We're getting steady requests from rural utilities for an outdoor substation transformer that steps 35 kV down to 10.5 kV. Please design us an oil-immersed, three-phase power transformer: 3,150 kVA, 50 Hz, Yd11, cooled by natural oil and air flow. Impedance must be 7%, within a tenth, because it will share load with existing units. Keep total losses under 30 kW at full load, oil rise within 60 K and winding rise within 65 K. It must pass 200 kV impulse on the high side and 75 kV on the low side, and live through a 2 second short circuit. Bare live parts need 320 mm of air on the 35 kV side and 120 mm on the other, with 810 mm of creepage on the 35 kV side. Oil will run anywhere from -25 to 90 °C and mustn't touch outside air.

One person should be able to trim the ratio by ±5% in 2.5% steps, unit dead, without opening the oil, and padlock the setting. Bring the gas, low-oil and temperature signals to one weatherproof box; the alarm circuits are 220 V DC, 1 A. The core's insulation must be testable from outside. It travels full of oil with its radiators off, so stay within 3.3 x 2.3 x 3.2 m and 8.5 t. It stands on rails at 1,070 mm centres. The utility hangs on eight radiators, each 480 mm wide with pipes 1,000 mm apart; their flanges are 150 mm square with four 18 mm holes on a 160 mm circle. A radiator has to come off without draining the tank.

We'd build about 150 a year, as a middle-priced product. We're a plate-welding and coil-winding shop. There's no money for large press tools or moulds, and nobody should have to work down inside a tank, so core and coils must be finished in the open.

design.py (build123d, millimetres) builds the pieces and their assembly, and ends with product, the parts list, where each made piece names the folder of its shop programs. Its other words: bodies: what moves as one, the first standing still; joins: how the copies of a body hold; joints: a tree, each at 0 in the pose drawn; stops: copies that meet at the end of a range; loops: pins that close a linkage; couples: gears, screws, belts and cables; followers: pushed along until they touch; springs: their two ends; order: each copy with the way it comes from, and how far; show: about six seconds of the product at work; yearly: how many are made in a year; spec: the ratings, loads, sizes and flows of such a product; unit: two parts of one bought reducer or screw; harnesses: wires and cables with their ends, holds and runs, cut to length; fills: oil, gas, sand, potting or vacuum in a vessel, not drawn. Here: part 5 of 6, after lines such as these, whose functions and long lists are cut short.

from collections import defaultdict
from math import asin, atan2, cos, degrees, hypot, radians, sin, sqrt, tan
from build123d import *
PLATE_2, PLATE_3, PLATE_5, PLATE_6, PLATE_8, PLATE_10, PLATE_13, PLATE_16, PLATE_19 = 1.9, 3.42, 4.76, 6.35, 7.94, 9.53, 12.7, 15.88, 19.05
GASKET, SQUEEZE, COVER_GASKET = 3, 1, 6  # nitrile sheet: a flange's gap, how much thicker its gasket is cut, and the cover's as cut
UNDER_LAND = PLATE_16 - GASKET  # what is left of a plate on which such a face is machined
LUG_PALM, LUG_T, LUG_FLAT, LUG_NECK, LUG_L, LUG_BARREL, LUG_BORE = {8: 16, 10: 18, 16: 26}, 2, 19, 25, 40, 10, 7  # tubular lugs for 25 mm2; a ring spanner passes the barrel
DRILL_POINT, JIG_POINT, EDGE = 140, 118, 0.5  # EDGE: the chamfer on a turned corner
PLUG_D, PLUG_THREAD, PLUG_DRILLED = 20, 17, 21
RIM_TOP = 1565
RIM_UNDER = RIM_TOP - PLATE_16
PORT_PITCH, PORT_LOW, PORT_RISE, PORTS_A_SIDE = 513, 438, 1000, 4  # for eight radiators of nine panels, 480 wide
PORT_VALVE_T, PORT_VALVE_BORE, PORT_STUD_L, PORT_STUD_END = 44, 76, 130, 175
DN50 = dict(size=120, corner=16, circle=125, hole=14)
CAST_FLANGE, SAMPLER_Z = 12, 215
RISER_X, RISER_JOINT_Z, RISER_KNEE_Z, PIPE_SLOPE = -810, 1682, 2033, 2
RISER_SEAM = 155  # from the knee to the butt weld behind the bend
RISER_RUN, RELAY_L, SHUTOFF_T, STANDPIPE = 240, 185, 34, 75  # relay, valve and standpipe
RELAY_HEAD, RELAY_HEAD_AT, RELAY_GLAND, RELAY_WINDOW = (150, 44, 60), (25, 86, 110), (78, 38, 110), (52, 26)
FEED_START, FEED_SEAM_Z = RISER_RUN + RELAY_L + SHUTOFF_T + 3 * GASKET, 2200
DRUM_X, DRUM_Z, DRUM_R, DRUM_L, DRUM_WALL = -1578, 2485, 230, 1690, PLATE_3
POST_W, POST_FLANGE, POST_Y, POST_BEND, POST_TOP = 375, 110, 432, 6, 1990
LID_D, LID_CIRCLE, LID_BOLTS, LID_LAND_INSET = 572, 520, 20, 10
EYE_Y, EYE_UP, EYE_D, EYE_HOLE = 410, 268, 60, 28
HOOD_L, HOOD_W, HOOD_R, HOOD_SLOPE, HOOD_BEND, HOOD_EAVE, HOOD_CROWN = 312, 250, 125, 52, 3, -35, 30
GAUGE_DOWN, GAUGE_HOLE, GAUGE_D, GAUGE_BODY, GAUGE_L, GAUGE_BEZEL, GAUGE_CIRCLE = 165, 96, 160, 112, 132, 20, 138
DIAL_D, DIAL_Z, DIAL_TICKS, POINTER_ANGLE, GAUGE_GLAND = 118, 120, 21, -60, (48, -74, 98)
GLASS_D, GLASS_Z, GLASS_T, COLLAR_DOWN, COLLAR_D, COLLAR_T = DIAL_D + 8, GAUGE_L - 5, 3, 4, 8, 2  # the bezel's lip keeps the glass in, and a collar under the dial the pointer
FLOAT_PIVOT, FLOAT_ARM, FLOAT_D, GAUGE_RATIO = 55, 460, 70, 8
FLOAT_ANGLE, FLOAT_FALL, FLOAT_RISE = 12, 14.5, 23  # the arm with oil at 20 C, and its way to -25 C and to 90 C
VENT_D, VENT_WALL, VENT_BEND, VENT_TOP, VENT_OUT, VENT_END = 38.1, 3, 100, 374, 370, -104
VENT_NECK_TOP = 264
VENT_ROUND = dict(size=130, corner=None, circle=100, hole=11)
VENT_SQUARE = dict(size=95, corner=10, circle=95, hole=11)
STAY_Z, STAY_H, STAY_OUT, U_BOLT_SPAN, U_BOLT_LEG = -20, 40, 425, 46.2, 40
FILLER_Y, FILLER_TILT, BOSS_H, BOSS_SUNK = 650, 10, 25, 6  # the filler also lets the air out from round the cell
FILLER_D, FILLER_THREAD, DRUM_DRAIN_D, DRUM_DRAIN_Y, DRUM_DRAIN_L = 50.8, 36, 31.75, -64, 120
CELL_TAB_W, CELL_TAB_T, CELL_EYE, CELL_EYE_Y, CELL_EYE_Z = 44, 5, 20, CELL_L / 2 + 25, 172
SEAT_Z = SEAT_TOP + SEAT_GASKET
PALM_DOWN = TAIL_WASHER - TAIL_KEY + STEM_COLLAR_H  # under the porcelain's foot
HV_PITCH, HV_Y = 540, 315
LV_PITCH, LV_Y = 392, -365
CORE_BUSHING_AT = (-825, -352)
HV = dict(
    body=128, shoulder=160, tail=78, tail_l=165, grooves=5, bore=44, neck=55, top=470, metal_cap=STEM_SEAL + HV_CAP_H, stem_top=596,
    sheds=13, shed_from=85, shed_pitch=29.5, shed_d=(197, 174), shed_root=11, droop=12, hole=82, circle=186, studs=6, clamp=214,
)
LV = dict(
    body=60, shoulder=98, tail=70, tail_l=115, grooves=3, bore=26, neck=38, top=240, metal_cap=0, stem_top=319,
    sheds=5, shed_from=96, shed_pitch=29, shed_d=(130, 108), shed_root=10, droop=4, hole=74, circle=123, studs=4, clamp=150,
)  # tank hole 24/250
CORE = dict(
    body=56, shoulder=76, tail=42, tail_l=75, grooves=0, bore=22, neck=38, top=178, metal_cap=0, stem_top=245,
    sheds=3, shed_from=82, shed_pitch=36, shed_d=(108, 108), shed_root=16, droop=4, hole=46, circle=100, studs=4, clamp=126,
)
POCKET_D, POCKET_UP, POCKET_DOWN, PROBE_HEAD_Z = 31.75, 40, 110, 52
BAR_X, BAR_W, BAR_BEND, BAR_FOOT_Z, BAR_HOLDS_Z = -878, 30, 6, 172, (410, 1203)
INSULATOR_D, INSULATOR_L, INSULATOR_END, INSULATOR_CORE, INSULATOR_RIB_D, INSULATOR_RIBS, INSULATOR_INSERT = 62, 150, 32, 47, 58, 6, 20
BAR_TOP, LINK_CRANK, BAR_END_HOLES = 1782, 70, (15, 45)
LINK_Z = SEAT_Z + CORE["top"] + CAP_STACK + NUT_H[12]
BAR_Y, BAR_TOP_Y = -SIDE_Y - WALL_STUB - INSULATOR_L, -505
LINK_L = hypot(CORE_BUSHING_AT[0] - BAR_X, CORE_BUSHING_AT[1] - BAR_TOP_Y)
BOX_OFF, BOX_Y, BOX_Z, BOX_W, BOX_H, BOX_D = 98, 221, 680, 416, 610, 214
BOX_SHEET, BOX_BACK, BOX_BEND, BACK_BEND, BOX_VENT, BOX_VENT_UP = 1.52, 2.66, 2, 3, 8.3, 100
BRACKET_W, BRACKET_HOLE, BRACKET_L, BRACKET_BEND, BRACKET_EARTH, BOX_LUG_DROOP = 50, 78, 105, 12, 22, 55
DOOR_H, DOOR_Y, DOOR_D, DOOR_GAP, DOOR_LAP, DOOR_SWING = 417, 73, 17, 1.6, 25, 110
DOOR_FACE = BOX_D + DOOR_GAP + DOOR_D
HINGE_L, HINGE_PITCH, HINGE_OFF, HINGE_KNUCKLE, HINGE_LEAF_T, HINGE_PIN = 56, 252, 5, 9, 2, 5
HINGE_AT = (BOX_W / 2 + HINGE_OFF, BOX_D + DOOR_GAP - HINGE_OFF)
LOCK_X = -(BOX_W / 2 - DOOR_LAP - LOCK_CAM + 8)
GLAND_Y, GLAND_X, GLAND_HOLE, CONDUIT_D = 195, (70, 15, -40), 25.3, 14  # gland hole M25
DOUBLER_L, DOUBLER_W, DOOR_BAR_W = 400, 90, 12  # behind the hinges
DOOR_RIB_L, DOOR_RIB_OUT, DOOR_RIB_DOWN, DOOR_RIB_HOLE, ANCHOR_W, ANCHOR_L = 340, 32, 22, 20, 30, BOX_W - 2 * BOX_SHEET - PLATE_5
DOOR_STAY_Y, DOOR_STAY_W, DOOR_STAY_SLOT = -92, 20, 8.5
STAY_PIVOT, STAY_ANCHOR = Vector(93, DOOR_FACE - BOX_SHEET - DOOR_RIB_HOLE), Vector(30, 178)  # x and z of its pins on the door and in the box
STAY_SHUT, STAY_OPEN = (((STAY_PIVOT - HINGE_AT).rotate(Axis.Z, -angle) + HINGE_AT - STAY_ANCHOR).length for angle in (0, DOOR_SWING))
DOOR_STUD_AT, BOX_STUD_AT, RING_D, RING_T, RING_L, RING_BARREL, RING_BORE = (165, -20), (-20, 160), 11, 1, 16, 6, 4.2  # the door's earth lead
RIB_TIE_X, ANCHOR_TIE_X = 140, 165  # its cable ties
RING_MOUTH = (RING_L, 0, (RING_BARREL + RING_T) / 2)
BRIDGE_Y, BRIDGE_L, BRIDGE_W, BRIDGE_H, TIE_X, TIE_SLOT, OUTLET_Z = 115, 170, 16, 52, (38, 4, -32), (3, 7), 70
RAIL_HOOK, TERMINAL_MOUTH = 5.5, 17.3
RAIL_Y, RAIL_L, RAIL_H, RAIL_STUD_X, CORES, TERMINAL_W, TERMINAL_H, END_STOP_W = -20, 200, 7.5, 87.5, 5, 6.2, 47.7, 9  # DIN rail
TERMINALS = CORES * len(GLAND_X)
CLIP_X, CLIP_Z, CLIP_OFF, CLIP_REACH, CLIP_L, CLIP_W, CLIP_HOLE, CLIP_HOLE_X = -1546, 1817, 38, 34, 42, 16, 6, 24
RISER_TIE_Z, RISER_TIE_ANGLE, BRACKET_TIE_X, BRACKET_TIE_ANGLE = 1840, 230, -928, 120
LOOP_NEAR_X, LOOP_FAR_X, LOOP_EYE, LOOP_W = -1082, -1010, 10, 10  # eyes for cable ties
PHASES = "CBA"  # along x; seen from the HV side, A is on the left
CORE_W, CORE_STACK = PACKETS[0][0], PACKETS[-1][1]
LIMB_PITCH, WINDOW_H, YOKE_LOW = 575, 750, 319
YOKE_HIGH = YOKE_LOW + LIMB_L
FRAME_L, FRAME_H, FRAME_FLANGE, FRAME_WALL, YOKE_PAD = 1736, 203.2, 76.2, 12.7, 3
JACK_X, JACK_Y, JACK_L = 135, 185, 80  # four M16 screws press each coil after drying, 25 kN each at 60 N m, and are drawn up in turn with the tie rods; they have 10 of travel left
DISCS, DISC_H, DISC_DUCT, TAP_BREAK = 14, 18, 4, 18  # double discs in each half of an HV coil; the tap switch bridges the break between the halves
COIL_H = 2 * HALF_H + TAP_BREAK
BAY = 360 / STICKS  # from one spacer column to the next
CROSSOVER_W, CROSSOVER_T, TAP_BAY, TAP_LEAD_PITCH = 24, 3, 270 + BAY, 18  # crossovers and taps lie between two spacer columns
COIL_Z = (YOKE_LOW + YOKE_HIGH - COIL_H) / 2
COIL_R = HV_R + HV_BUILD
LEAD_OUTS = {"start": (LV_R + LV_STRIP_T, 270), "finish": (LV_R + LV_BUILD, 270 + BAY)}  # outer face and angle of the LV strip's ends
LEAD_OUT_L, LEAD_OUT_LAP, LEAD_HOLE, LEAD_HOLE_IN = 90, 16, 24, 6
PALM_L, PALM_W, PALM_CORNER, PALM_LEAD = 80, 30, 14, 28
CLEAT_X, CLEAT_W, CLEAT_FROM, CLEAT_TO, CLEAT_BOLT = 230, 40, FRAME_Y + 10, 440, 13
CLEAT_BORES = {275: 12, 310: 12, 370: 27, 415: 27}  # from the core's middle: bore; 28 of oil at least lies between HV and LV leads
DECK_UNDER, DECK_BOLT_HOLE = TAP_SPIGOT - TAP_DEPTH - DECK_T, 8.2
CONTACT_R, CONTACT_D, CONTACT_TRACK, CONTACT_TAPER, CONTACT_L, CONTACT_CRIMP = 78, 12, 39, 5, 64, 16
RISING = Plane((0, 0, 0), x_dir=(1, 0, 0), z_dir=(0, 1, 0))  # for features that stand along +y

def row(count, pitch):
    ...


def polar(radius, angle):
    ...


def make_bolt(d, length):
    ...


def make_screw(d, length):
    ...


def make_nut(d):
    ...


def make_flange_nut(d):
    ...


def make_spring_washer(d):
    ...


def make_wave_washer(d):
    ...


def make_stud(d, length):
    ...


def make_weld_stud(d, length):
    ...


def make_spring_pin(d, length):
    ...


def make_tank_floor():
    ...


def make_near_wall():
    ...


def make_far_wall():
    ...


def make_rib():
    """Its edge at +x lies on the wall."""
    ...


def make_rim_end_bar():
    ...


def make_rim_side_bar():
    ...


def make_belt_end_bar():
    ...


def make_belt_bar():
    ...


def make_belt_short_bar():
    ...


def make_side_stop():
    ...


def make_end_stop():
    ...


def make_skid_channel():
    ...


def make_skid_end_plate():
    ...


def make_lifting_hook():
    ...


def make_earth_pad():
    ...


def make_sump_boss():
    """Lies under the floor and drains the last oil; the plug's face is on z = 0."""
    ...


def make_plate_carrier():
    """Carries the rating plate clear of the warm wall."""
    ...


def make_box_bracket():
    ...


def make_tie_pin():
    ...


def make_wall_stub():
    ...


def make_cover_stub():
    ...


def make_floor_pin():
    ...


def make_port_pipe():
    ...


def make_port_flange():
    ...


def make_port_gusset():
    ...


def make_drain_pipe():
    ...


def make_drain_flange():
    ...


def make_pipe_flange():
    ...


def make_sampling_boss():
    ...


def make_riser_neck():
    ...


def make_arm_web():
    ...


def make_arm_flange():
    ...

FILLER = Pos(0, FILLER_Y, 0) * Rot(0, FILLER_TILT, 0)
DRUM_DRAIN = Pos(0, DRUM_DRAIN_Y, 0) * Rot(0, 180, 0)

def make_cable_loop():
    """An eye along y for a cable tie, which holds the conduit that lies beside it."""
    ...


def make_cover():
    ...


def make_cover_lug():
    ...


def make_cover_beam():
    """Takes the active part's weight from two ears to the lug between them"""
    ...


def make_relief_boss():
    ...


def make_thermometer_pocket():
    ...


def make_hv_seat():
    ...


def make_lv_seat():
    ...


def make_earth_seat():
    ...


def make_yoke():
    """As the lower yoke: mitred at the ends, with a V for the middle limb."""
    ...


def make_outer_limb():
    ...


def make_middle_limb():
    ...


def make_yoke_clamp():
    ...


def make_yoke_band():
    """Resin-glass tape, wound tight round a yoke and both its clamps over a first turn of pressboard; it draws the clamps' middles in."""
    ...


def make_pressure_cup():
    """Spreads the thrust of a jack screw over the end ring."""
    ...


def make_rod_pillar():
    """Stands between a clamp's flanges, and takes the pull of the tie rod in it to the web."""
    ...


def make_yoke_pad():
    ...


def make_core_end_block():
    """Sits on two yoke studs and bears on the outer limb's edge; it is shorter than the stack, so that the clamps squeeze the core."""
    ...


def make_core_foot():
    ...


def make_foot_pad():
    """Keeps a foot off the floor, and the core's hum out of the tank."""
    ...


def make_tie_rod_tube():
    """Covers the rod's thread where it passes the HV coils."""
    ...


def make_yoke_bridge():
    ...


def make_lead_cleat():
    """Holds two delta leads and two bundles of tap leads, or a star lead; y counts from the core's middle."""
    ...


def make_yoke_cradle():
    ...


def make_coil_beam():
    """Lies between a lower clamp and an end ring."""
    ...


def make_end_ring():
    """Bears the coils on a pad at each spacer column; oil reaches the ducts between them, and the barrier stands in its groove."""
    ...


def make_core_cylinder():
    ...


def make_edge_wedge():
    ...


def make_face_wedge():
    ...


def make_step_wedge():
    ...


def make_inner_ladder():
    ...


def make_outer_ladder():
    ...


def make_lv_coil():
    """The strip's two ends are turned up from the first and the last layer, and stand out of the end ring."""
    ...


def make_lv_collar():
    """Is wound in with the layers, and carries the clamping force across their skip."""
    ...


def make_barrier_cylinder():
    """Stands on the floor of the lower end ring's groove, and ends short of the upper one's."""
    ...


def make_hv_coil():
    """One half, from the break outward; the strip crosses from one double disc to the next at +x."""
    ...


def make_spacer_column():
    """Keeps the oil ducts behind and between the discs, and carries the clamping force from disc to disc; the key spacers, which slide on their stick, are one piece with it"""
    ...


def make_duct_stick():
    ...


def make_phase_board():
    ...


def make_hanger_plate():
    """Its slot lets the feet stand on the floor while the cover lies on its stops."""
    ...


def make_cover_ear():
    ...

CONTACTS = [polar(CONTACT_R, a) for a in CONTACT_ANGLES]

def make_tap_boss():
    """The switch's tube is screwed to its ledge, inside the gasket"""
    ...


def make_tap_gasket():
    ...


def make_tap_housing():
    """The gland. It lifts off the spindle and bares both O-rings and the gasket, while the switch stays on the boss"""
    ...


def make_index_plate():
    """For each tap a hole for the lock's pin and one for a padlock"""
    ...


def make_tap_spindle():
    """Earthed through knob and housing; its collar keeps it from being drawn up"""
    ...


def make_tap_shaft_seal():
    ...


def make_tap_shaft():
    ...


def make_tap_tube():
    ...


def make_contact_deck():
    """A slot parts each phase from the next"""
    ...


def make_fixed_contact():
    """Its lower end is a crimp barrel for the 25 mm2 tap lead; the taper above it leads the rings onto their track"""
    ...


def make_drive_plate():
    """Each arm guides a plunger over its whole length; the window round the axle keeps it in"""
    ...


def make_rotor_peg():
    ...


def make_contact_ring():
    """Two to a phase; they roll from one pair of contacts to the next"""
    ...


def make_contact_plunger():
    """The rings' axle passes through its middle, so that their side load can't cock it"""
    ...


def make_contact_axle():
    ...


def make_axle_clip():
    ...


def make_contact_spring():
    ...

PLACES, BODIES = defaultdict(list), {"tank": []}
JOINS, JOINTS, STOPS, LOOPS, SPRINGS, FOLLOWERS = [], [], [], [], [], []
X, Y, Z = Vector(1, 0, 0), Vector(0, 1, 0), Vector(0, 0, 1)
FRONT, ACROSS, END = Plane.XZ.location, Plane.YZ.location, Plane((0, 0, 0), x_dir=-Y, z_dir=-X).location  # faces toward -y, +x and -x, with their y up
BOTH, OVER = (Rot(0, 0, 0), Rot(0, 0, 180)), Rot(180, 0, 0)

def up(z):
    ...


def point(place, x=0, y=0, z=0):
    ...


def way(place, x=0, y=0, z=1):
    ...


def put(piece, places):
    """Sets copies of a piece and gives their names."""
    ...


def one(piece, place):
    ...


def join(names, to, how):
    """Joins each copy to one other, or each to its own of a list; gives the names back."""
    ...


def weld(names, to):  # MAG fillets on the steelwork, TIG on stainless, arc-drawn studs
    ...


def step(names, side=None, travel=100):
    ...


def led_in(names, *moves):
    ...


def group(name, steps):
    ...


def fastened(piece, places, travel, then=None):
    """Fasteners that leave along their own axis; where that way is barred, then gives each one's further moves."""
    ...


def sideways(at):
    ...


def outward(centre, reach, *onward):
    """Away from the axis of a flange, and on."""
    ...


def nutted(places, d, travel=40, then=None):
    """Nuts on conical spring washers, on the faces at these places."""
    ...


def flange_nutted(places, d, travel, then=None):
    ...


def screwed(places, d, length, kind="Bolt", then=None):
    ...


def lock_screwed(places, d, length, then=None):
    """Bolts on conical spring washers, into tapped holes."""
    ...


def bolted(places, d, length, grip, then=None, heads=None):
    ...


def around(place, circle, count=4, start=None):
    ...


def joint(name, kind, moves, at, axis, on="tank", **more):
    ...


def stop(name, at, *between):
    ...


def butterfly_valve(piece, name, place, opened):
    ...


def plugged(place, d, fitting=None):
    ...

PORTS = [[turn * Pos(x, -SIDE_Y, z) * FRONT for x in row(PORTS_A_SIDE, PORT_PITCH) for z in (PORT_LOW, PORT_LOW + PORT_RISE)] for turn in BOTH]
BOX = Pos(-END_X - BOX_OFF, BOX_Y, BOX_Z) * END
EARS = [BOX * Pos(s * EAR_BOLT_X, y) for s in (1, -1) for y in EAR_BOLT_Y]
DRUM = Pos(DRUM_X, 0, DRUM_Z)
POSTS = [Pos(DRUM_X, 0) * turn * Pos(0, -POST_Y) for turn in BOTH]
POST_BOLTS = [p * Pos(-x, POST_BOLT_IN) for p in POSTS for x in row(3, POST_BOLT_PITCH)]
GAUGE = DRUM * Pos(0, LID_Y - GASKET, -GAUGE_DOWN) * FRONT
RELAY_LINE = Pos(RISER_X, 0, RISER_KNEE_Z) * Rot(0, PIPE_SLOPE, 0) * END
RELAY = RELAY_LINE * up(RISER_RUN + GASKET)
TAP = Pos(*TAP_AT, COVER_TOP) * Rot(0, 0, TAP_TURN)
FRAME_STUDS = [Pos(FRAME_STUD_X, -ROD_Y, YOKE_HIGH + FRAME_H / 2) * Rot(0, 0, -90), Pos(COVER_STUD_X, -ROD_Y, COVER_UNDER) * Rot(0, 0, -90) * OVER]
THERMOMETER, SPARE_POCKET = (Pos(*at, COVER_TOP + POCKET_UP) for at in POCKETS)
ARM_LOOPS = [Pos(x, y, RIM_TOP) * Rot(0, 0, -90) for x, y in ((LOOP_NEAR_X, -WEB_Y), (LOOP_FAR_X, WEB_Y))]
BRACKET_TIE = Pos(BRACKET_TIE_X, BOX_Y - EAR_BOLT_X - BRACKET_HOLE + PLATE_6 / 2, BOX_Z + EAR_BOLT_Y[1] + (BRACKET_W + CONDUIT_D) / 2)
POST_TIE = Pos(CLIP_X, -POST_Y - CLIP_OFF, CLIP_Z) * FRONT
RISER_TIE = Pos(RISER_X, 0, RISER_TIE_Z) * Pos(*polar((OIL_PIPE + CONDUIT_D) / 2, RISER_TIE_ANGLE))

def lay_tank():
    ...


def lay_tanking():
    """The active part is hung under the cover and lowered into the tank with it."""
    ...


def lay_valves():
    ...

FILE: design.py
def lay_drum():
    shell = one("Drum shell", DRUM)
    lid = DRUM * Pos(0, -DRUM_L / 2) * FRONT
    hooks = put("Cell hook", [DRUM * Pos(0, y + PLATE_5 / 2) * FRONT for y in row(2, 2 * CELL_EYE_Y)])
    steps = [step(shell), *[led_in(weld(hook, shell), -Z * 20, side * 300) for hook, side in zip(hooks, (-Y, Y))]]
    steps += [step(weld(one("Drum head", DRUM * Pos(0, DRUM_L / 2 - PLATE_6) * FRONT), shell), Y), step(weld(one("Drum ring", lid * up(-UNDER_LAND)), shell), -Y)]
    neck, standpipe, feed = one("Vent neck", DRUM * up(DRUM_R - BOSS_SUNK)), one("Standpipe", Pos(DRUM_X, 0, FEED_SEAM_Z)), one("Feed pipe", Pos(RISER_X, 0, RISER_KNEE_Z))
    eyes = put("Drum eye", [DRUM * Pos(0, y + PLATE_10 / 2) * FRONT for y in row(2, 2 * EYE_Y)])
    filler, drain = (DRUM * p * up(DRUM_R - BOSS_SUNK) for p in (FILLER, DRUM_DRAIN))
    saddles = put("Saddle", [p * up(POST_TOP) for p in POSTS])
    stay = DRUM * Pos(0, VENT_D / 2 + PLATE_6) * FRONT
    steps += [step(weld([neck, *eyes], shell), Z), step(weld(one("Filler boss", filler), shell), way(filler)), step(weld(one("Breather stay", stay), shell), -X)]
    steps += [step(weld(one("Vent neck flange", DRUM * up(VENT_NECK_TOP - PLATE_10)), neck), Z), step(weld([standpipe, one("Drum drain boss", drain), *saddles], shell), -Z, 150)]
    steps.append(step(weld(feed, standpipe), -Z))
    steps += [step(weld(put("Post plate", [p * up(POST_TOP) for p in POSTS]), saddles), -Z), step(weld(one("Pipe flange", RELAY_LINE * up(FEED_START)), feed), -way(RELAY_LINE))]
    steps += plugged(filler * up(BOSS_H), FILLER_THREAD) + plugged(drain * up(DRUM_DRAIN_L), PLUG_D)
    steps.append({"put": [one("Air cell", DRUM)], "in_place": "opened"})  # it goes in rolled up, and its neck is drawn out through the vent

    end_plate = one("Drum end plate", lid * up(GASKET))
    on_lid = put("Weld stud M10x30", around(GAUGE * up(-GASKET), GAUGE_CIRCLE)) + [one("Rain hood", lid * up(GASKET + PLATE_10))]
    pivot = GAUGE * up(-FLOAT_PIVOT) * Rot(FLOAT_ANGLE, 0, 0)
    gauge = [one("Gauge case", GAUGE), one("Gauge glass", GAUGE * up(GLASS_Z)), one("Gauge pointer", GAUGE * up(DIAL_Z) * Rot(0, 0, POINTER_ANGLE)), one("Gauge float", pivot)]
    gauge.append(one("Glass seal", GAUGE * up(GLASS_Z - GASKET)))
    joint("float", "hinge", gauge[3], point(pivot), X, range=[-FLOAT_FALL, FLOAT_RISE], holds_by="load")
    joint("pointer", "hinge", gauge[2], point(GAUGE, z=DIAL_Z), Y)
    dressed = [step(end_plate), step(weld(on_lid, end_plate), -Y), step(one("Gauge gasket", GAUGE * up(-GASKET)), -Y, HOOD_L + 10)]
    dressed += [led_in(gauge, -Y * FLOAT_PIVOT, way(pivot) * (FLOAT_ARM - FLOAT_D), Z * way(pivot).Z * FLOAT_D, -Y * 400)]
    dressed += flange_nutted(around(GAUGE * up(CAST_FLANGE), GAUGE_CIRCLE), 10, 20, outward(GAUGE, 45, -Y * 400))
    steps += [step(one("Drum gasket", lid), -Y), group("end plate", dressed), step("@end plate", -Y, 600)]
    steps += bolted(around(lid * up(GASKET + PLATE_10), LID_CIRCLE, LID_BOLTS, 0), 12, 40, PLATE_10 + PLATE_16, outward(lid, 300))

    vent, mouth = DRUM * up(VENT_NECK_TOP), DRUM * Pos(-VENT_OUT, 0, VENT_END)
    loop = one("Breather pipe", DRUM)
    flanges = [one("Vent flange", vent * up(GASKET)), one("Breather flange", mouth)]
    steps += [group("breather pipe", [step(loop), step(weld(flanges, loop), -Z, 30)]), led_in("@breather pipe", Z * 20, -Y * 200, Z * 500)]
    steps += bolted(around(vent * up(GASKET + PLATE_10), VENT_ROUND["circle"]), 10, 35, 2 * PLATE_10 + GASKET, outward(vent, 300))
    steps += [step(one("Breather gasket", mouth * OVER), -Z), step(one("Breather blank", mouth * OVER * up(GASKET)), -Z)]
    steps += bolted(around(mouth * OVER * up(GASKET + PLATE_5), VENT_SQUARE["circle"]), 10, 30, PLATE_5 + GASKET + PLATE_10, sideways)
    steps.append(step(one("U bolt", DRUM * Pos(-VENT_OUT, 0, STAY_Z)), -Y))
    return steps + nutted([stay * Pos(x - VENT_OUT, STAY_Z) * OVER for x in row(2, U_BOLT_SPAN)], 8)


def between_posts(at):
    return [Y * (-80 if at.Y > 0 else 80), -X * 600]


def post_bolts(places, length, grip, heads=None):
    """The first has a lug of the conservator's earth lead under its head"""
    first, *others = places
    steps = fastened("Cable lug M16", [Plane(first.position, x_dir=Y, z_dir=way(first)).location], 20, between_posts)
    return steps + bolted([first * up(LUG_T)], 16, length, grip + LUG_T, between_posts, heads) + bolted(others, 16, length, grip, between_posts, heads)


def lay_conservator():
    steps = []
    for k, place in enumerate(POSTS):
        post, plates = one("Post", place * up(RIM_TOP)), put("Post plate", [place * up(z) for z in (RIM_TOP, POST_TOP - PLATE_13)])
        welded = [step(post), step(weld(plates, post), way(place, 0, 1, 0), 150)]
        if k == 0:
            welded.append(step(weld(one("Cable arm", POST_TIE * Pos(-CLIP_REACH, 0, -CLIP_OFF)), post), -Y))
        steps += [group(f"post {k + 1}", welded), step(f"@post {k + 1}", Z)]
    steps += post_bolts([p * up(RIM_UNDER) * OVER for p in POST_BOLTS], 70, PLATE_16 + PLATE_13)
    seat, along = Pos(RISER_X, 0, RISER_JOINT_Z + GASKET), way(RELAY_LINE)
    riser, stub = one("Riser pipe", seat), one("Riser stub", RELAY_LINE * up(RISER_SEAM))
    flanges = weld(put("Riser flange", [seat, RELAY_LINE * up(RISER_RUN) * OVER]), [riser, stub])
    steps += [step(one("Pipe gasket", seat * up(-GASKET)), Z), group("riser", [step(riser), step(weld(stub, riser), along), step(flanges[0], -Z), step(flanges[1], along)]), step("@riser", Z)]
    steps += bolted(around(seat * up(UNDER_LAND), DN50["circle"]), 12, 45, PLATE_16 + PLATE_13, outward(seat, 40, Z * 700))
    steps += [step(one("Pipe gasket", RELAY * up(-GASKET)), along), step(one("Gas relay", RELAY), along)]
    steps += bolted(around(RELAY * OVER * up(PLATE_16), DN50["circle"]), 12, 45, PLATE_16 + CAST_FLANGE, sideways, sideways)
    steps += [step(one("Pipe gasket", RELAY * up(RELAY_L)), along), step(butterfly_valve("Shutoff valve", "shutoff valve", RELAY * up(RELAY_L + GASKET), 90), along)]
    steps += lock_screwed(around(RELAY * up(RELAY_L - CAST_FLANGE) * OVER, DN50["circle"]), 12, 30, sideways)
    steps += [step(one("Pipe gasket", RELAY_LINE * up(FEED_START - GASKET)), along), group("conservator", lay_drum()), step("@conservator", Z, 400)]
    steps += post_bolts([p * up(POST_TOP + PLATE_13) for p in POST_BOLTS], 50, 2 * PLATE_13, lambda at: [Z * LUG_BARREL, *between_posts(at)])
    return steps + lock_screwed(around(RELAY_LINE * up(FEED_START + PLATE_13), DN50["circle"]), 12, 35, lambda at: [Y * at.Y, -X * 600])


def lay_core_earth():
    holds = [Pos(BAR_X, BAR_Y, z) * FRONT for z in BAR_HOLDS_Z]
    top = Pos(BAR_X, BAR_TOP_Y, BAR_TOP)
    slant = degrees(atan2(CORE_BUSHING_AT[1] - BAR_TOP_Y, CORE_BUSHING_AT[0] - BAR_X))
    steps = [step(put("Standoff insulator", [p * up(-INSULATOR_L) for p in holds]), -Y, 200), step(one("Standoff insulator", top * up(-PLATE_5 - INSULATOR_L)), Z)]
    steps += [step(one("Earth bar", Pos(BAR_X, BAR_Y)), -Y, 250), *lock_screwed([p * up(PLATE_5) for p in holds], 10, 20)]
    steps += [step(one("Earth link", top * Rot(0, 0, slant) * Pos(LINK_L / 2, 0)), Z), *lock_screwed([top * up(PLATE_5)], 10, 25)]
    return steps + nutted([Pos(*CORE_BUSHING_AT, LINK_Z + PLATE_5)], 12, 50)


RAIL = BOX * Pos(0, RAIL_Y, BOX_BACK)
TIE_BRIDGE = BOX * Pos(0, BRIDGE_Y, BOX_BACK)
BOX_EARTH = EARS[0] * Pos(BRACKET_HOLE, 0, BRACKET_EARTH - BOX_OFF) * Rot(0, 90, 0)
GLANDS = [BOX * Pos(x, GLAND_Y) * OVER for x in GLAND_X]


DOOR_STUDS = [BOX * Pos(*DOOR_STUD_AT, DOOR_FACE - BOX_SHEET) * OVER * Rot(0, 0, 90), BOX * Pos(BOX_W / 2 - BOX_SHEET - PLATE_5, *BOX_STUD_AT) * Rot(0, -90, -90)]


def lay_door_stay():
    """Steps on the loose door, and in the box; for these the door is drawn back along the slot, before its hinge pins go in."""
    pivot, anchor = (BOX * Pos(at.X, DOOR_STAY_Y, at.Y) * RISING.location for at in (STAY_PIVOT, STAY_ANCHOR))
    along = (anchor.position - pivot.position).normalized()
    stay = one("Door stay", Plane(pivot.position, x_dir=along, z_dir=Z).location)
    pins = put("Stay pin", [pivot, anchor])
    washer = one("Wave washer M8", anchor * up(PLATE_3))
    nuts = put("Nylon lock nut M6", [pivot * OVER * up(BOX_BACK), anchor * OVER * up(PLATE_5)])
    BODIES["door"] += [pins[0], nuts[0]]
    joint("door stay", "hinge", stay, point(pivot), Z, on="door", holds_by=[washer, stay])
    LOOPS.append({"between": ["door stay", "tank"], "type": "slot", "at": point(anchor), "axis": list(Z), "along": [round(v, 6) for v in along]})
    stop("door", DOOR_SWING, stay, pins[1])
    drawn_back = {"aside": dict.fromkeys([*BODIES["door"], *BODIES["door lock"], stay], point(Pos(along * (STAY_SHUT - STAY_OPEN + 5))))}
    in_box = [{**led_in(name, Z * 25, Y * 150, -X * 300), **drawn_back} for name in (washer, pins[1])]
    in_box.append({**led_in(nuts[1], -Z * 12, X * 30, Y * 185, Z * 50, -X * 300), **drawn_back})
    return [step(stay, Z, 20), step(pins[0], Z, 30), step(nuts[0], -Z, 12)], in_box


def lay_terminal_box():
    back, shell = one("Box back", BOX), one("Box shell", BOX)
    hinges = [BOX * Pos(HINGE_AT[0], DOOR_Y + y, HINGE_AT[1]) for y in row(2, HINGE_PITCH)]
    face = BOX * Pos(0, DOOR_Y, DOOR_FACE)
    lock = face * Pos(LOCK_X, 0) * BOTH[1]
    door, seal = one("Box door", face), one("Door seal", face * up(-BOX_SHEET))
    fixed, moving = weld(put("Hinge frame leaf", hinges), shell), weld(put("Hinge door leaf", hinges), door)
    pins = join(put("Hinge pin", [p * RISING.location * up(HINGE_L / 2) for p in hinges]), fixed, "press")
    barrel, plug, cam, nut = one("Lock barrel", lock), one("Lock plug", lock), one("Lock cam", lock), one("Lock nut", lock * up(-BOX_SHEET - 3))
    floor, inward = BOX * Pos(0, -BOX_H / 2, BOX_BACK) * RISING.location, Pos(BOX_W / 2 - BOX_SHEET, DOOR_Y) * Rot(0, -90, 0)
    doubler = weld(one("Hinge doubler", BOX * up(BOX_D - BOX_SHEET - BOX_BEND - DOUBLER_W / 2) * inward), shell)
    bar = weld(one("Door bar", BOX * up(DOOR_FACE - BOX_SHEET - BOX_BEND - DOOR_BAR_W / 2) * inward), door)
    rib = weld(one("Door rib", BOX * Pos(0, DOOR_STAY_Y, DOOR_FACE - BOX_SHEET)), door)
    anchor = one("Stay anchor", BOX * Pos(-PLATE_5 / 2, DOOR_STAY_Y - PLATE_5, STAY_ANCHOR.Y) * RISING.location)
    weld([shell, doubler], anchor)
    earths, earth_nuts = weld(put("Weld stud M6x12", DOOR_STUDS), [door, doubler]), put("Lock washer nut M6", [p * up(RING_T) for p in DOOR_STUDS])
    lugs = put("Ring lug", DOOR_STUDS)
    joint("door", "hinge", [door, bar, rib, earths[0], lugs[0], earth_nuts[0], join(seal, door, "glue"), barrel, nut, *moving], point(hinges[0]), Z, range=[0, DOOR_SWING], after={"door lock": 90})
    joint("door lock", "hinge", [plug, cam], point(lock), -X, on="door", range=[0, 90], holds_by=[barrel, plug])
    on_door, in_box = lay_door_stay()
    studs = [RAIL * Pos(x, 0) for x in row(2, 2 * RAIL_STUD_X)]
    steps = [step(back), step(weld([*put("Weld stud M5x8", studs), one("Tie bridge", TIE_BRIDGE)], back), -X)]
    steps += [group("box shell", [step(weld(shell, back)), step(doubler, X, BOX_D), step([anchor, earths[1]], X, BOX_D)]), step("@box shell", -X)]
    steps += [step(weld(one("Box floor", floor), shell), -Z), step(weld(one("Box roof", BOX * Pos(0, BOX_H / 2)), shell), Z), step(fixed, -Y)]
    strip = [step(one("Terminal rail", RAIL))]
    ends = put("Rail end clamp", [RAIL * Pos(x, 0, RAIL_H - RAIL_HOOK) for x in row(2, TERMINALS * TERMINAL_W + END_STOP_W)])
    terminals = [one("Rail terminal" if k % CORES else "Earth terminal", RAIL * Pos(x, 0, RAIL_H - RAIL_HOOK)) for k, x in enumerate(row(TERMINALS, TERMINAL_W))]
    join(ends, "Terminal rail-1", "clamp")
    strip += [step(name, -Y, RAIL_L) for name in (ends[0], *terminals, ends[1])]
    steps += [group("terminal strip", strip), step("@terminal strip", -X, 250), step(put("Nut M5", [p * up(1) for p in studs]), -X, 250)]
    steps += [step(put("Cable gland", GLANDS), X), step(put("Gland nut", [p * OVER * up(BOX_BACK) for p in GLANDS]), -X, 250)]
    outlet, vent = floor * Pos(0, -OUTLET_Z), BOX * Pos(BOX_W / 2, BOX_VENT_UP - BOX_H / 2, BOX_D / 2) * Rot(0, 90, 0)
    steps += [step(one("Vent plug", vent), -Y, 20), led_in(one("Thin nut M8", vent * OVER * up(BOX_SHEET)), Y * 60, Z * BOX_H / 2, -X * 250)]
    steps += [step(one("Gland plug", outlet * OVER), -Z, 20), led_in(one("Gland nut", outlet * up(BOX_SHEET)), Z * BOX_H / 2, -X * 250)]
    dressed = [step(door), step([bar, rib, earths[0]], X), step(moving, -Y), *on_door, step(seal, X), step([barrel, plug], -X), step(lugs[0], X), step([nut, earth_nuts[0]], X), step(cam, X)]
    steps += [led_in(name, Y * 60, -X * 200) for name in (lugs[1], earth_nuts[1])]
    steps += [group("door", dressed), led_in("@door", -Y * 10, -X * 200), *in_box, led_in(pins, Z * (HINGE_L + 5), -Y * 100)]
    earthing = [step(one("Cable lug M8", BOX_EARTH * Rot(0, 0, -90)), -Y), *screwed([BOX_EARTH * up(LUG_T)], 8, 20)]
    earthing += fastened("Lock washer nut M8", [BOX_EARTH * up(-PLATE_6) * OVER], 12, lambda at: [-Z * 60, -X * 400])
    steps = [*earthing, group("terminal box", steps), step("@terminal box", -X, 300), *screwed([p * up(BOX_BACK) for p in EARS], 10, 25)]
    steps.append(led_in(one("Cable lug M10", EARS[0] * up(-PLATE_6) * OVER * Rot(0, 0, BOX_LUG_DROOP)), X * 17, -Z * 60, -Y * 40, -X * 400))
    return steps + nutted([p * up(-PLATE_6 - LUG_T * (p is EARS[0])) * OVER for p in EARS], 10, 17, lambda at: [Z * 40, *sideways(at)])


ORDER = lay_tank() + lay_tanking() + lay_valves() + lay_conservator() + lay_core_earth() + lay_terminal_box()


# ================================================================ wiring
# Supply 35 kV, 52 A from the line: HV flag, stem, line lead, HV coil, tap leads, contacts and ring, rest of the coil, star lead.
# Output 10.5 kV, 173 A: LV coils of 100 A, delta leads, stem, LV flag. Yd11: start A meets finish B, start B finish C, start C finish A.
# Signals 220 V DC, 1 A, fused in the station's panel, by the rail terminals: 6-9 gas relay (alarm, trip), 11-14 level gauge (low, high); 1-4 thermometer (Pt100); 5, 10 and 15 earth their cases.
# Earth: core, its lead, small bushing, link and bar; clamps to the cover by a lead, cover by two straps; conservator, box and its door by leads; a lead waits at each lower port for its radiator.


def end(on, by, at, out, **more):
    return {"on": on, "by": by, "at": [round(v, 3) for v in at], "out": [round(v, 4) for v in out], **more}


def copy_at(piece, at):
    return f"{piece}-{1 + min(range(len(PLACES[piece])), key=lambda k: (PLACES[piece][k].position - Vector(at)).length)}"


def hold(piece, at, along):
    return {"by": copy_at(piece, at), "at": list(at), "along": list(along)}


def tie(to, at, along):
    return {"tie": to, "at": at, "along": list(along)}


def lead(name, net, size, amps, first, last, via, holds=None, **more):
    return {"name": name, "ends": {"a": first, "b": last}, "holds": holds or {}, "runs": [{"via": ["a", *via, "b"], "dressed": True}], "wires": [[net, "a.1", "b.1", size, amps]], **more}


def in_lug(d, stud, near):
    lug = copy_at(f"Cable lug M{d}", point(near))
    place = PLACES[f"Cable lug M{d}"][int(lug.split("-")[1]) - 1]
    return end(copy_at(stud, point(place)), f"ring M{d}", point(place, LUG_L, 0, LUG_BARREL / 2 + EDGE), way(place, 1, 0, 0), drawn=lug, row=list(way(place)))


def on_palm(kind, x, y, hand):
    at = (x + hand * PALM_LEAD, y, SEAT_Z - kind["tail_l"] - PALM_DOWN - PLATE_6)
    return end(copy_at("Lead palm", at), "weld", at, -Z)


def instrument_cable(name, number, source, nets, amps, via, holds):
    strip = point(RAIL, (1 - number) * CORES * TERMINAL_W, TERMINAL_H / 2, RAIL_H + TERMINAL_MOUTH)
    gland = GLANDS[number]
    cores = [(net, colour, amps) for net, colour in zip(nets, ("brown", "black", "grey", "blue"))] + [("PE", "green-yellow", 0)]
    return {
        "name": name,
        "ends": {"unit": source, "strip": end(copy_at("Rail terminal", strip), "ferrule", strip, Z, row=[0, 1, 0], pitch=TERMINAL_W)},
        "holds": {**holds, "gland": hold("Cable gland", point(gland, z=10), -X), "tie": tie("Tie bridge-1", point(TIE_BRIDGE, TIE_X[number], 0, BRIDGE_H + CONDUIT_D / 2), -Z)},
        "runs": [["unit", *via, "gland", 123 if number else 134, "tie", 117, "strip"]],
        "cables": [{"kind": "5x1.5 cable in flexible stainless conduit, grey", "d": CONDUIT_D, "from": "unit", "to": "strip", "cores": [[net, str(k), str(k), colour, load] for k, (net, colour, load) in enumerate(cores, 1)]}],
    }


def control_cables():
    """The conduits are laid on and tied; none is threaded through anything but its gland."""
    near, far_out, far_in = (tie(f"Cable loop-{k + 1}", point(ARM_LOOPS[k], 0, side * (LOOP_W + CONDUIT_D) / 2, CONDUIT_D / 2), Y) for k, side in ((0, 1), (1, -1), (1, 1)))
    return [
        instrument_cable(
            "Thermometer cable", 0, end("Thermometer-1", "lead", point(THERMOMETER, -36, 0, PROBE_HEAD_Z), -X), ("PT_A", "PT_A_SENSE", "PT_B", "PT_B_SENSE"), 0.01,
            [950, [-920, -245, 1635], [-982, -248, 1560], [-930, -251, 1380], [-925, -253, 1150], [-925, -255, 1070], [-915, -205, 1000], "bracket", 330, [-915, 60, 925], [-912, 125, 885]],
            {"bracket": tie("Box bracket-2", point(BRACKET_TIE), (*polar(1, BRACKET_TIE_ANGLE), 0))},
        ),
        instrument_cable(
            "Gas relay cable", 1, end("Gas relay-1", "lead", point(RELAY, *RELAY_GLAND), way(RELAY, 0, -1, 0)), ("GAS_ALARM", "GAS_ALARM_COM", "GAS_TRIP", "GAS_TRIP_COM"), 1,
            [490, [-1130, -92, 2015], [-1050, -100, 1998], [-950, -75, 1985], [-865, -45, 1930], "riser", 750, [-870, -60, 1755], [-950, -80, 1675], [-1020, 0, 1610], "far", 990, [-1010, 500, 1520], [-955, 485, 1273], [-950, 430, 1162], [-945, 350, 1055], [-920, 235, 975], [-912, 208, 915]],
            {"riser": tie("Riser pipe-1", point(RISER_TIE), -Z), "far": far_out},
        ),
        instrument_cable(
            "Level gauge cable", 2, end("Gauge case-1", "lead", point(GAUGE, *GAUGE_GLAND), -Z), ("OIL_LOW", "OIL_LOW_COM", "OIL_HIGH", "OIL_HIGH_COM"), 1,
            [712, [-1522, -880, 2128], [-1519, -720, 2033], [-1528, -570, 1967], "post", 825, [-1550, -470, 1706], [-1512, -470, 1603], [-1422, -470, 1514], [-1303, -470, 1487], [-1190, -485, 1510], [-1120, -475, 1565], "near", 785, [-1020, 0, 1580], "far", 920, [-980, 490, 1520], [-935, 470, 1273], [-930, 425, 1140], [-925, 355, 1035], [-912, 275, 935]],
            {"post": tie("Cable arm-1", point(POST_TIE), -Z), "near": near, "far": far_in},
        ),
    ]


def bonding_leads():
    size = "25 mm2 yellow"
    harnesses = [lead("Box bond", "PE", size, 0, in_lug(10, "Bolt M10x25", EARS[0]), in_lug(8, "Bolt M8x20", BOX_EARTH), [230, [-975, -60, 625], [-945, -95, 585], [-918, -125, 625]])]
    arm, saddle = (in_lug(16, f"Bolt M16x{length}", POST_BOLTS[0] * up(z)) for length, z in ((70, RIM_UNDER), (50, POST_TOP + PLATE_13)))
    bow = [["a", 580, point(POST_BOLTS[0], 0, 150, (RIM_TOP + POST_TOP) / 2), "b"]]
    harnesses.append(lead("Conservator bond", "PE", size, 0, arm, saddle, [], runs=bow))
    rings = [end(f"Weld stud M6x12-{k + 1}", "ring M6", point(place, *RING_MOUTH), way(place, 1, 0, 0), drawn=f"Ring lug-{k + 1}", row=list(way(place))) for k, place in enumerate(DOOR_STUDS)]
    lying, edge = DOOR_STAY_Y + RING_BORE / 2, DOOR_FACE - BOX_SHEET - DOOR_RIB_OUT
    ties = {
        "rib": tie("Door rib-1", point(BOX, RIB_TIE_X, lying, edge + RING_BORE), Y),
        "anchor": tie("Stay anchor-1", point(BOX, ANCHOR_TIE_X, lying, STAY_ANCHOR.Y - ANCHOR_W / 2 + RING_BORE), -Y),
    }
    slack = [["a", 74, "rib", 250, point(BOX, 105, 0, 185), "anchor", 73, "b"]]
    harnesses.append(lead("Door bond", "PE", "4 mm2 green-yellow flex", 0, *rings, [], ties, runs=slack, after="@door"))
    hangs = [  # cut length, way and free tip; the tips get their lugs with the radiators
        (230, [(135, -105, 85), (190, -160, 110)], (260, -210, 115)),
        (235, [(-150, -88, 62), (-212, -148, 68), (-258, -200, 70)], (-275, -208, 84)),
        (275, [(-155, -92, 62), (-228, -184, 74)], (-270, -268, 74)),
        (220, [(-135, -80, 58), (-172, -165, 66), (-172, -228, 68)], (-180, -243, 84)),
    ]
    for side, ports in enumerate(PORTS):
        for k, (port, (length, via, tip)) in enumerate(zip(ports[::2], hangs), PORTS_A_SIDE * side + 1):
            lug = in_lug(16, f"Stud M16x{PORT_STUD_L}", port)
            free = {"by": "open", "at": point(port, *tip), "out": list((Vector(point(port, *via[-1])) - Vector(point(port, *tip))).normalized())}
            harnesses.append(lead(f"Radiator bond {k}", "PE", size, 0, lug, free, [length, *[point(port, *p) for p in via]]))
    return harnesses

def winding_leads():
    """Paper-wrapped leads."""
    harnesses, inside = [], {"after": "@cover"}
    limbs, top = row(3, LIMB_PITCH), COIL_Z + COIL_H
    inner_bore, lv_bore, *tap_bores = CLEAT_BORES
    high, low = YOKE_HIGH - (FRAME_H + CLEAT_W) / 2, YOKE_LOW + (FRAME_H + CLEAT_W) / 2

    def cleat(x, y, z, along):
        return hold("Lead cleat", (x, y, z), along)

    def on_disc(coil, angle, rise, **more):
        """On the outside of an HV coil, so far above its middle."""
        x, y = polar(COIL_R, angle)
        at = (limbs[coil] + x, y, COIL_Z + COIL_H / 2 + rise)
        return end(copy_at("HV coil", at), "weld", at, (*polar(1, angle), 0), **more)

    line_bay, last_disc = TAP_BAY - 180, (COIL_H - DISC_H) / 2
    for k, (phase, x, stem_x, length) in enumerate(zip(PHASES, limbs, row(3, HV_PITCH), (348, 327, 312))):
        palm = on_palm(HV, stem_x, HV_Y, -1)
        via = [length, [x - 125, HV_Y + 10, top + 40], [palm["at"][0] - 5, HV_Y, top + 180]]
        harnesses.append(lead(f"HV line {phase}", f"HV_{phase}", "25 mm2 brown", 52, on_disc(k, line_bay, last_disc), palm, via, **inside))
    for k, s in ((0, -1), (2, 1)):
        first, last = on_disc(k, 90 + s * BAY, -last_disc), on_disc(1, 90 - s * BAY, -last_disc)
        via = [302, [s * 430, lv_bore, low + 80], [s * 340, lv_bore + 5, low + 15], "cleat", 222, [s * 155, 340, low + 35], [s * 130, 322, low + 90]]
        harnesses.append(lead(f"Star lead {PHASES[k]}", "HV_N", "50 mm2 brown", 52, first, last, via, {"cleat": cleat(s * CLEAT_X, lv_bore, low, -X * s)}, **inside))

    def delta(coil, lead_out, bushing, side, via, holds=None):
        """It is brazed to its lead-out in the open, over the end ring and before the top yoke is laced in; cleats and palm take it later."""
        r, angle = LEAD_OUTS[lead_out]
        first = end(f"LV coil-{coil + 1}", "weld", point(Pos(limbs[coil], 0, top), *polar(r, angle), LEAD_OUT_L - LEAD_OUT_LAP / 2), (*polar(1, angle), 0))
        palm = on_palm(LV, row(3, LV_PITCH)[bushing], LV_Y, side) | inside
        holds = {name: grip | inside for name, grip in (holds or {}).items()}
        return lead(f"LV {lead_out} {PHASES[coil]}", f"LV_{PHASES[bushing]}", "50 mm2 brown", 100, first, palm, via, holds, after=copy_at("End ring", first["at"]))

    left, right = ({"cleat": cleat(x, -inner_bore, high, X)} for x in row(2, 2 * CLEAT_X))
    back = {"right": cleat(CLEAT_X, -lv_bore, high, -X), "left": cleat(-CLEAT_X, -lv_bore, high, -X)}
    harnesses += [
        delta(0, "start", 0, -1, [398, [-572, -260, 1240], [-520, -335, 1275], [-425, LV_Y, 1380]]),
        delta(0, "finish", 1, -1, [305, [-470, -245, 1240], [-410, -inner_bore, high], "cleat", 336, [-160, -272, 1275], [-110, -295, 1320], [-28, LV_Y, 1390]], left),
        delta(1, "start", 1, 1, [322, [2, -240, 1242], [10, -272, 1295], [28, LV_Y, 1385]]),
        delta(1, "finish", 2, -1, [190, [105, -245, 1240], [165, -inner_bore, high], "cleat", 305, [320, -290, 1280], [364, LV_Y, 1380]], right),
        delta(2, "start", 2, 1, [399, [565, -230, 1238], [478, -268, 1254], [440, -285, 1327], [420, LV_Y, 1380]]),
        delta(2, "finish", 0, 1, [483, [655, -238, 1234], [590, -268, 1229], [500, -287, 1224], [400, -290, 1224], "right", 2 * CLEAT_X, "left", 295, [-330, -335, 1275], [-364, LV_Y, 1380]], back),
    ]

    halves = {"upper": 1, "lower": -1}  # the contacts take their taps from the two halves in turn, counted from the break
    for k, (phase, x, lengths) in enumerate(zip(PHASES, limbs, ([456, 462, 405], [395, 355], [400]))):
        first, fork = 6 * (2 - k), polar(COIL_R + 75, TAP_BAY)
        ends = {half: on_disc(k, TAP_BAY, s * (DISC_H + (TAP_BREAK + DISC_DUCT) / 2), row=[0, 0, s], pitch=TAP_LEAD_PITCH) for half, s in halves.items()}
        ends |= {f"t{n + 1}": end("Contact deck-1", "ferrule", point(TAP, *CONTACTS[first + n], DECK_UNDER - CONTACT_L), -Z, drawn=f"Fixed contact-{first + n + 1}") for n in range(6)}  # each crimped in its contact's barrel
        holds = {
            "fork": {"at": point(Pos(x, 0, COIL_Z + COIL_H / 2), *fork, 80), "along": [0, 0, 1]},
            "fan": {"at": point(TAP, *polar(CONTACT_R - 10, 120 * (2 - k)), -270), "along": [0, 0, 1]},
        }
        via = [lengths[0]]
        for n, cleat_x in enumerate(row(2, 2 * CLEAT_X)[k:]):
            holds[f"c{n}"] = cleat(cleat_x, -tap_bores[1 - k], high, X)
            via += [f"c{n}", lengths[n + 1]]
        runs = [["upper", 96, "fork"], ["lower", 150, "fork"], {"via": ["fork", *via, "fan"], "cover": "brown tape"}]
        harnesses.append({
            "name": f"Tap leads {phase}", **inside, "ends": ends, "holds": holds,
            "runs": runs + [["fan", length, f"t{n + 1}"] for n, length in enumerate((112, 103, 98, 98, 103, 112))],
            "wires": [[f"TAP_{phase}{n + 1}", f"{half}.{n // 2 + 1}", f"t{n + 1}.1", "25 mm2 brown", 52] for n, half in enumerate(3 * list(halves))],
        })
    lugs = [in_lug(10, "Weld stud M10x20", place) for place in FRAME_STUDS]
    harnesses.append(lead("Frame bond", "PE", "25 mm2 brown", 0, *lugs, [200, [-120, -280, 1482], [-150, -300, 1518], [-180, -280, 1553]], after="Cable lug M10-2"))
    tab = end("Yoke-2", "weld", (-LIMB_PITCH - 90, 0, YOKE_HIGH + CORE_W / 2), Z)  # a copper tab that the clamps squeeze between the laminations
    return harnesses + [lead("Core earth lead", "CORE", "16 mm2 brown", 0, tab, on_palm(CORE, *CORE_BUSHING_AT, 1), [460, [-670, -50, 1545], [-715, -250, 1480], [-775, -330, 1445]], **inside)]


HARNESSES = winding_leads() + control_cables() + bonding_leads()


def copies(piece, places):
    return [place * piece for place in places]


if __name__ == "__main__":
    assembly = Compound(children=[
        PLACES["Tank floor"][0] * make_tank_floor(),  # Tank floor-1
        PLACES["Near wall"][0] * make_near_wall(),  # Near wall-1
        PLACES["Far wall"][0] * make_far_wall(),  # Far wall-1
        *copies(make_skid_channel(), PLACES["Skid channel"]),  # Skid channel
        *copies(make_floor_pin(), PLACES["Floor pin"]),  # Floor pin
        *copies(make_earth_pad(), PLACES["Earth pad"]),  # Earth pad
        PLACES["Sump boss"][0] * make_sump_boss(),  # Sump boss-1
        *copies(make_skid_end_plate(), PLACES["Skid end plate"]),  # Skid end plate
        *copies(make_rib(), PLACES["Rib"]),  # Rib
        *copies(make_belt_bar(), PLACES["Belt bar"]),  # Belt bar
        *copies(make_belt_short_bar(), PLACES["Belt short bar"]),  # Belt short bar
        *copies(make_rim_side_bar(), PLACES["Rim side bar"]),  # Rim side bar
        *copies(make_rim_end_bar(), PLACES["Rim end bar"]),  # Rim end bar
        *copies(make_belt_end_bar(), PLACES["Belt end bar"]),  # Belt end bar
        *copies(make_side_stop(), PLACES["Side stop"]),  # Side stop
        *copies(make_end_stop(), PLACES["End stop"]),  # End stop
        *copies(make_lifting_hook(), PLACES["Lifting hook"]),  # Lifting hook
        *copies(make_port_pipe(), PLACES["Port pipe"]),  # Port pipe
        *copies(make_port_gusset(), PLACES["Port gusset"]),  # Port gusset
        *copies(make_port_flange(), PLACES["Port flange"]),  # Port flange
        *copies(make_arm_web(), PLACES["Arm web"]),  # Arm web
        *copies(make_arm_flange(), PLACES["Arm flange"]),  # Arm flange
        PLACES["Drain pipe"][0] * make_drain_pipe(),  # Drain pipe-1
        PLACES["Plate carrier"][0] * make_plate_carrier(),  # Plate carrier-1
        PLACES["Tie pin"][0] * make_tie_pin(),  # Tie pin-1
        *copies(make_box_bracket(), PLACES["Box bracket"]),  # Box bracket
        *copies(make_wall_stub(), PLACES["Wall stub"]),  # Wall stub
        PLACES["Sampling boss"][0] * make_sampling_boss(),  # Sampling boss-1
        *copies(make_cable_loop(), PLACES["Cable loop"]),  # Cable loop
        PLACES["Drain flange"][0] * make_drain_flange(),  # Drain flange-1
        *copies(make_yoke(), PLACES["Yoke"]),  # Yoke
        *copies(make_outer_limb(), PLACES["Outer limb"]),  # Outer limb
        PLACES["Middle limb"][0] * make_middle_limb(),  # Middle limb-1
        *copies(make_yoke_clamp(), PLACES["Yoke clamp"]),  # Yoke clamp
        *copies(make_rod_pillar(), PLACES["Rod pillar"]),  # Rod pillar
        *copies(make_lead_cleat(), PLACES["Lead cleat"]),  # Lead cleat
        *copies(make_bolt(12, 70), PLACES["Bolt M12x70"]),  # Bolt M12x70
        *copies(make_flange_nut(12), PLACES["Flange nut M12"]),  # Flange nut M12
        *copies(make_yoke_pad(), PLACES["Yoke pad"]),  # Yoke pad
        *copies(make_core_end_block(), PLACES["Core end block"]),  # Core end block
        *copies(make_stud(20, 380), PLACES["Stud M20x380"]),  # Stud M20x380
        *copies(make_flange_nut(20), PLACES["Flange nut M20"]),  # Flange nut M20
        *copies(make_yoke_band(), PLACES["Yoke band"]),  # Yoke band
        *copies(make_yoke_cradle(), PLACES["Yoke cradle"]),  # Yoke cradle
        *copies(make_core_foot(), PLACES["Core foot"]),  # Core foot
        *copies(make_spring_washer(16), PLACES["Spring washer M16"]),  # Spring washer M16
        *copies(make_bolt(16, 90), PLACES["Bolt M16x90"]),  # Bolt M16x90
        *copies(make_foot_pad(), PLACES["Foot pad"]),  # Foot pad
        *copies(make_end_ring(), PLACES["End ring"]),  # End ring
        *copies(make_coil_beam(), PLACES["Coil beam"]),  # Coil beam
        *copies(make_phase_board(), PLACES["Phase board"]),  # Phase board
        *copies(make_core_cylinder(), PLACES["Core cylinder"]),  # Core cylinder
        *copies(make_lv_coil(), PLACES["LV coil"]),  # LV coil
        *copies(make_barrier_cylinder(), PLACES["Barrier cylinder"]),  # Barrier cylinder
        *copies(make_inner_ladder(), PLACES["Inner ladder"]),  # Inner ladder
        *copies(make_outer_ladder(), PLACES["Outer ladder"]),  # Outer ladder
        *copies(make_edge_wedge(), PLACES["Edge wedge"]),  # Edge wedge
        *copies(make_face_wedge(), PLACES["Face wedge"]),  # Face wedge
        *copies(make_step_wedge(), PLACES["Step wedge"]),  # Step wedge
        *copies(make_duct_stick(), PLACES["Duct stick"]),  # Duct stick
        *copies(make_spacer_column(), PLACES["Spacer column"]),  # Spacer column
        *copies(make_hv_coil(), PLACES["HV coil"]),  # HV coil
        *copies(make_lv_collar(), PLACES["LV collar"]),  # LV collar
        *copies(make_pressure_cup(), PLACES["Pressure cup"]),  # Pressure cup
        *copies(make_hanger_plate(), PLACES["Hanger plate"]),  # Hanger plate
        *copies(make_weld_stud(10, 20), PLACES["Weld stud M10x20"]),  # Weld stud M10x20
        *copies(make_yoke_bridge(), PLACES["Yoke bridge"]),  # Yoke bridge
        *copies(make_tie_rod_tube(), PLACES["Tie rod tube"]),  # Tie rod tube
        *copies(make_stud(16, 1300), PLACES["Stud M16x1300"]),  # Stud M16x1300
        *copies(make_nut(16), PLACES["Nut M16"]),  # Nut M16
        *copies(make_bolt(16, JACK_L), PLACES["Bolt M16x80"]),  # Bolt M16x80
        PLACES["Cover"][0] * make_cover(),  # Cover-1
        PLACES["Riser neck"][0] * make_riser_neck(),  # Riser neck-1
        PLACES["Tap boss"][0] * make_tap_boss(),  # Tap boss-1
        PLACES["Relief boss"][0] * make_relief_boss(),  # Relief boss-1
        PLACES["Cover stub"][0] * make_cover_stub(),  # Cover stub-1
        *copies(make_thermometer_pocket(), PLACES["Thermometer pocket"]),  # Thermometer pocket
        *copies(make_cover_lug(), PLACES["Cover lug"]),  # Cover lug
        *copies(make_hv_seat(), PLACES["HV seat"]),  # HV seat
        *copies(make_weld_stud(10, 50), PLACES["Weld stud M10x50"]),  # Weld stud M10x50
        *copies(make_lv_seat(), PLACES["LV seat"]),  # LV seat
        PLACES["Earth seat"][0] * make_earth_seat(),  # Earth seat-1
        *copies(make_cover_ear(), PLACES["Cover ear"]),  # Cover ear
        *copies(make_cover_beam(), PLACES["Cover beam"]),  # Cover beam
        *copies(make_pipe_flange(), PLACES["Pipe flange"]),  # Pipe flange
        PLACES["Contact deck"][0] * make_contact_deck(),  # Contact deck-1
        *copies(make_fixed_contact(), PLACES["Fixed contact"]),  # Fixed contact
        *copies(make_wave_washer(6), PLACES["Wave washer M6"]),  # Wave washer M6
        *copies(make_nut(6), PLACES["Brass nut M6"]),  # Brass nut M6
        PLACES["Tap tube"][0] * make_tap_tube(),  # Tap tube-1
        *copies(make_bolt(8, 30), PLACES["Insulating bolt M8x30"]),  # Insulating bolt M8x30
        PLACES["Tap shaft"][0] * make_tap_shaft(),  # Tap shaft-1
        PLACES["Tap spindle"][0] * make_tap_spindle(),  # Tap spindle-1
        PLACES["Spring pin 5x24"][0] * make_spring_pin(5, 24),  # Spring pin 5x24-1
        PLACES["Rotor peg"][0] * make_rotor_peg(),  # Rotor peg-1
        PLACES["Drive plate"][0] * make_drive_plate(),  # Drive plate-1
        *copies(make_contact_spring(), PLACES["Contact spring"]),  # Contact spring
        *copies(make_contact_plunger(), PLACES["Contact plunger"]),  # Contact plunger
        *copies(make_contact_axle(), PLACES["Contact axle"]),  # Contact axle
        *copies(make_axle_clip(), PLACES["Axle clip"]),  # Axle clip
        *copies(make_contact_ring(), PLACES["Contact ring"]),  # Contact ring
        *copies(make_tap_shaft_seal(), PLACES["Tap shaft seal"]),  # Tap shaft seal
        *copies(make_screw(6, 25), PLACES["Screw M6x25"]),  # Screw M6x25
        PLACES["Index plate"][0] * make_index_plate(),  # Index plate-1
        *copies(make_spring_pin(6, 18), PLACES["Spring pin 6x18"]),  # Spring pin 6x18
        PLACES["Tap gasket"][0] * make_tap_gasket(),  # Tap gasket-1
        PLACES["Tap housing"][0] * make_tap_housing(),  # Tap housing-1
        *copies(make_screw(6, 20), PLACES["Screw M6x20"]),  # Screw M6x20
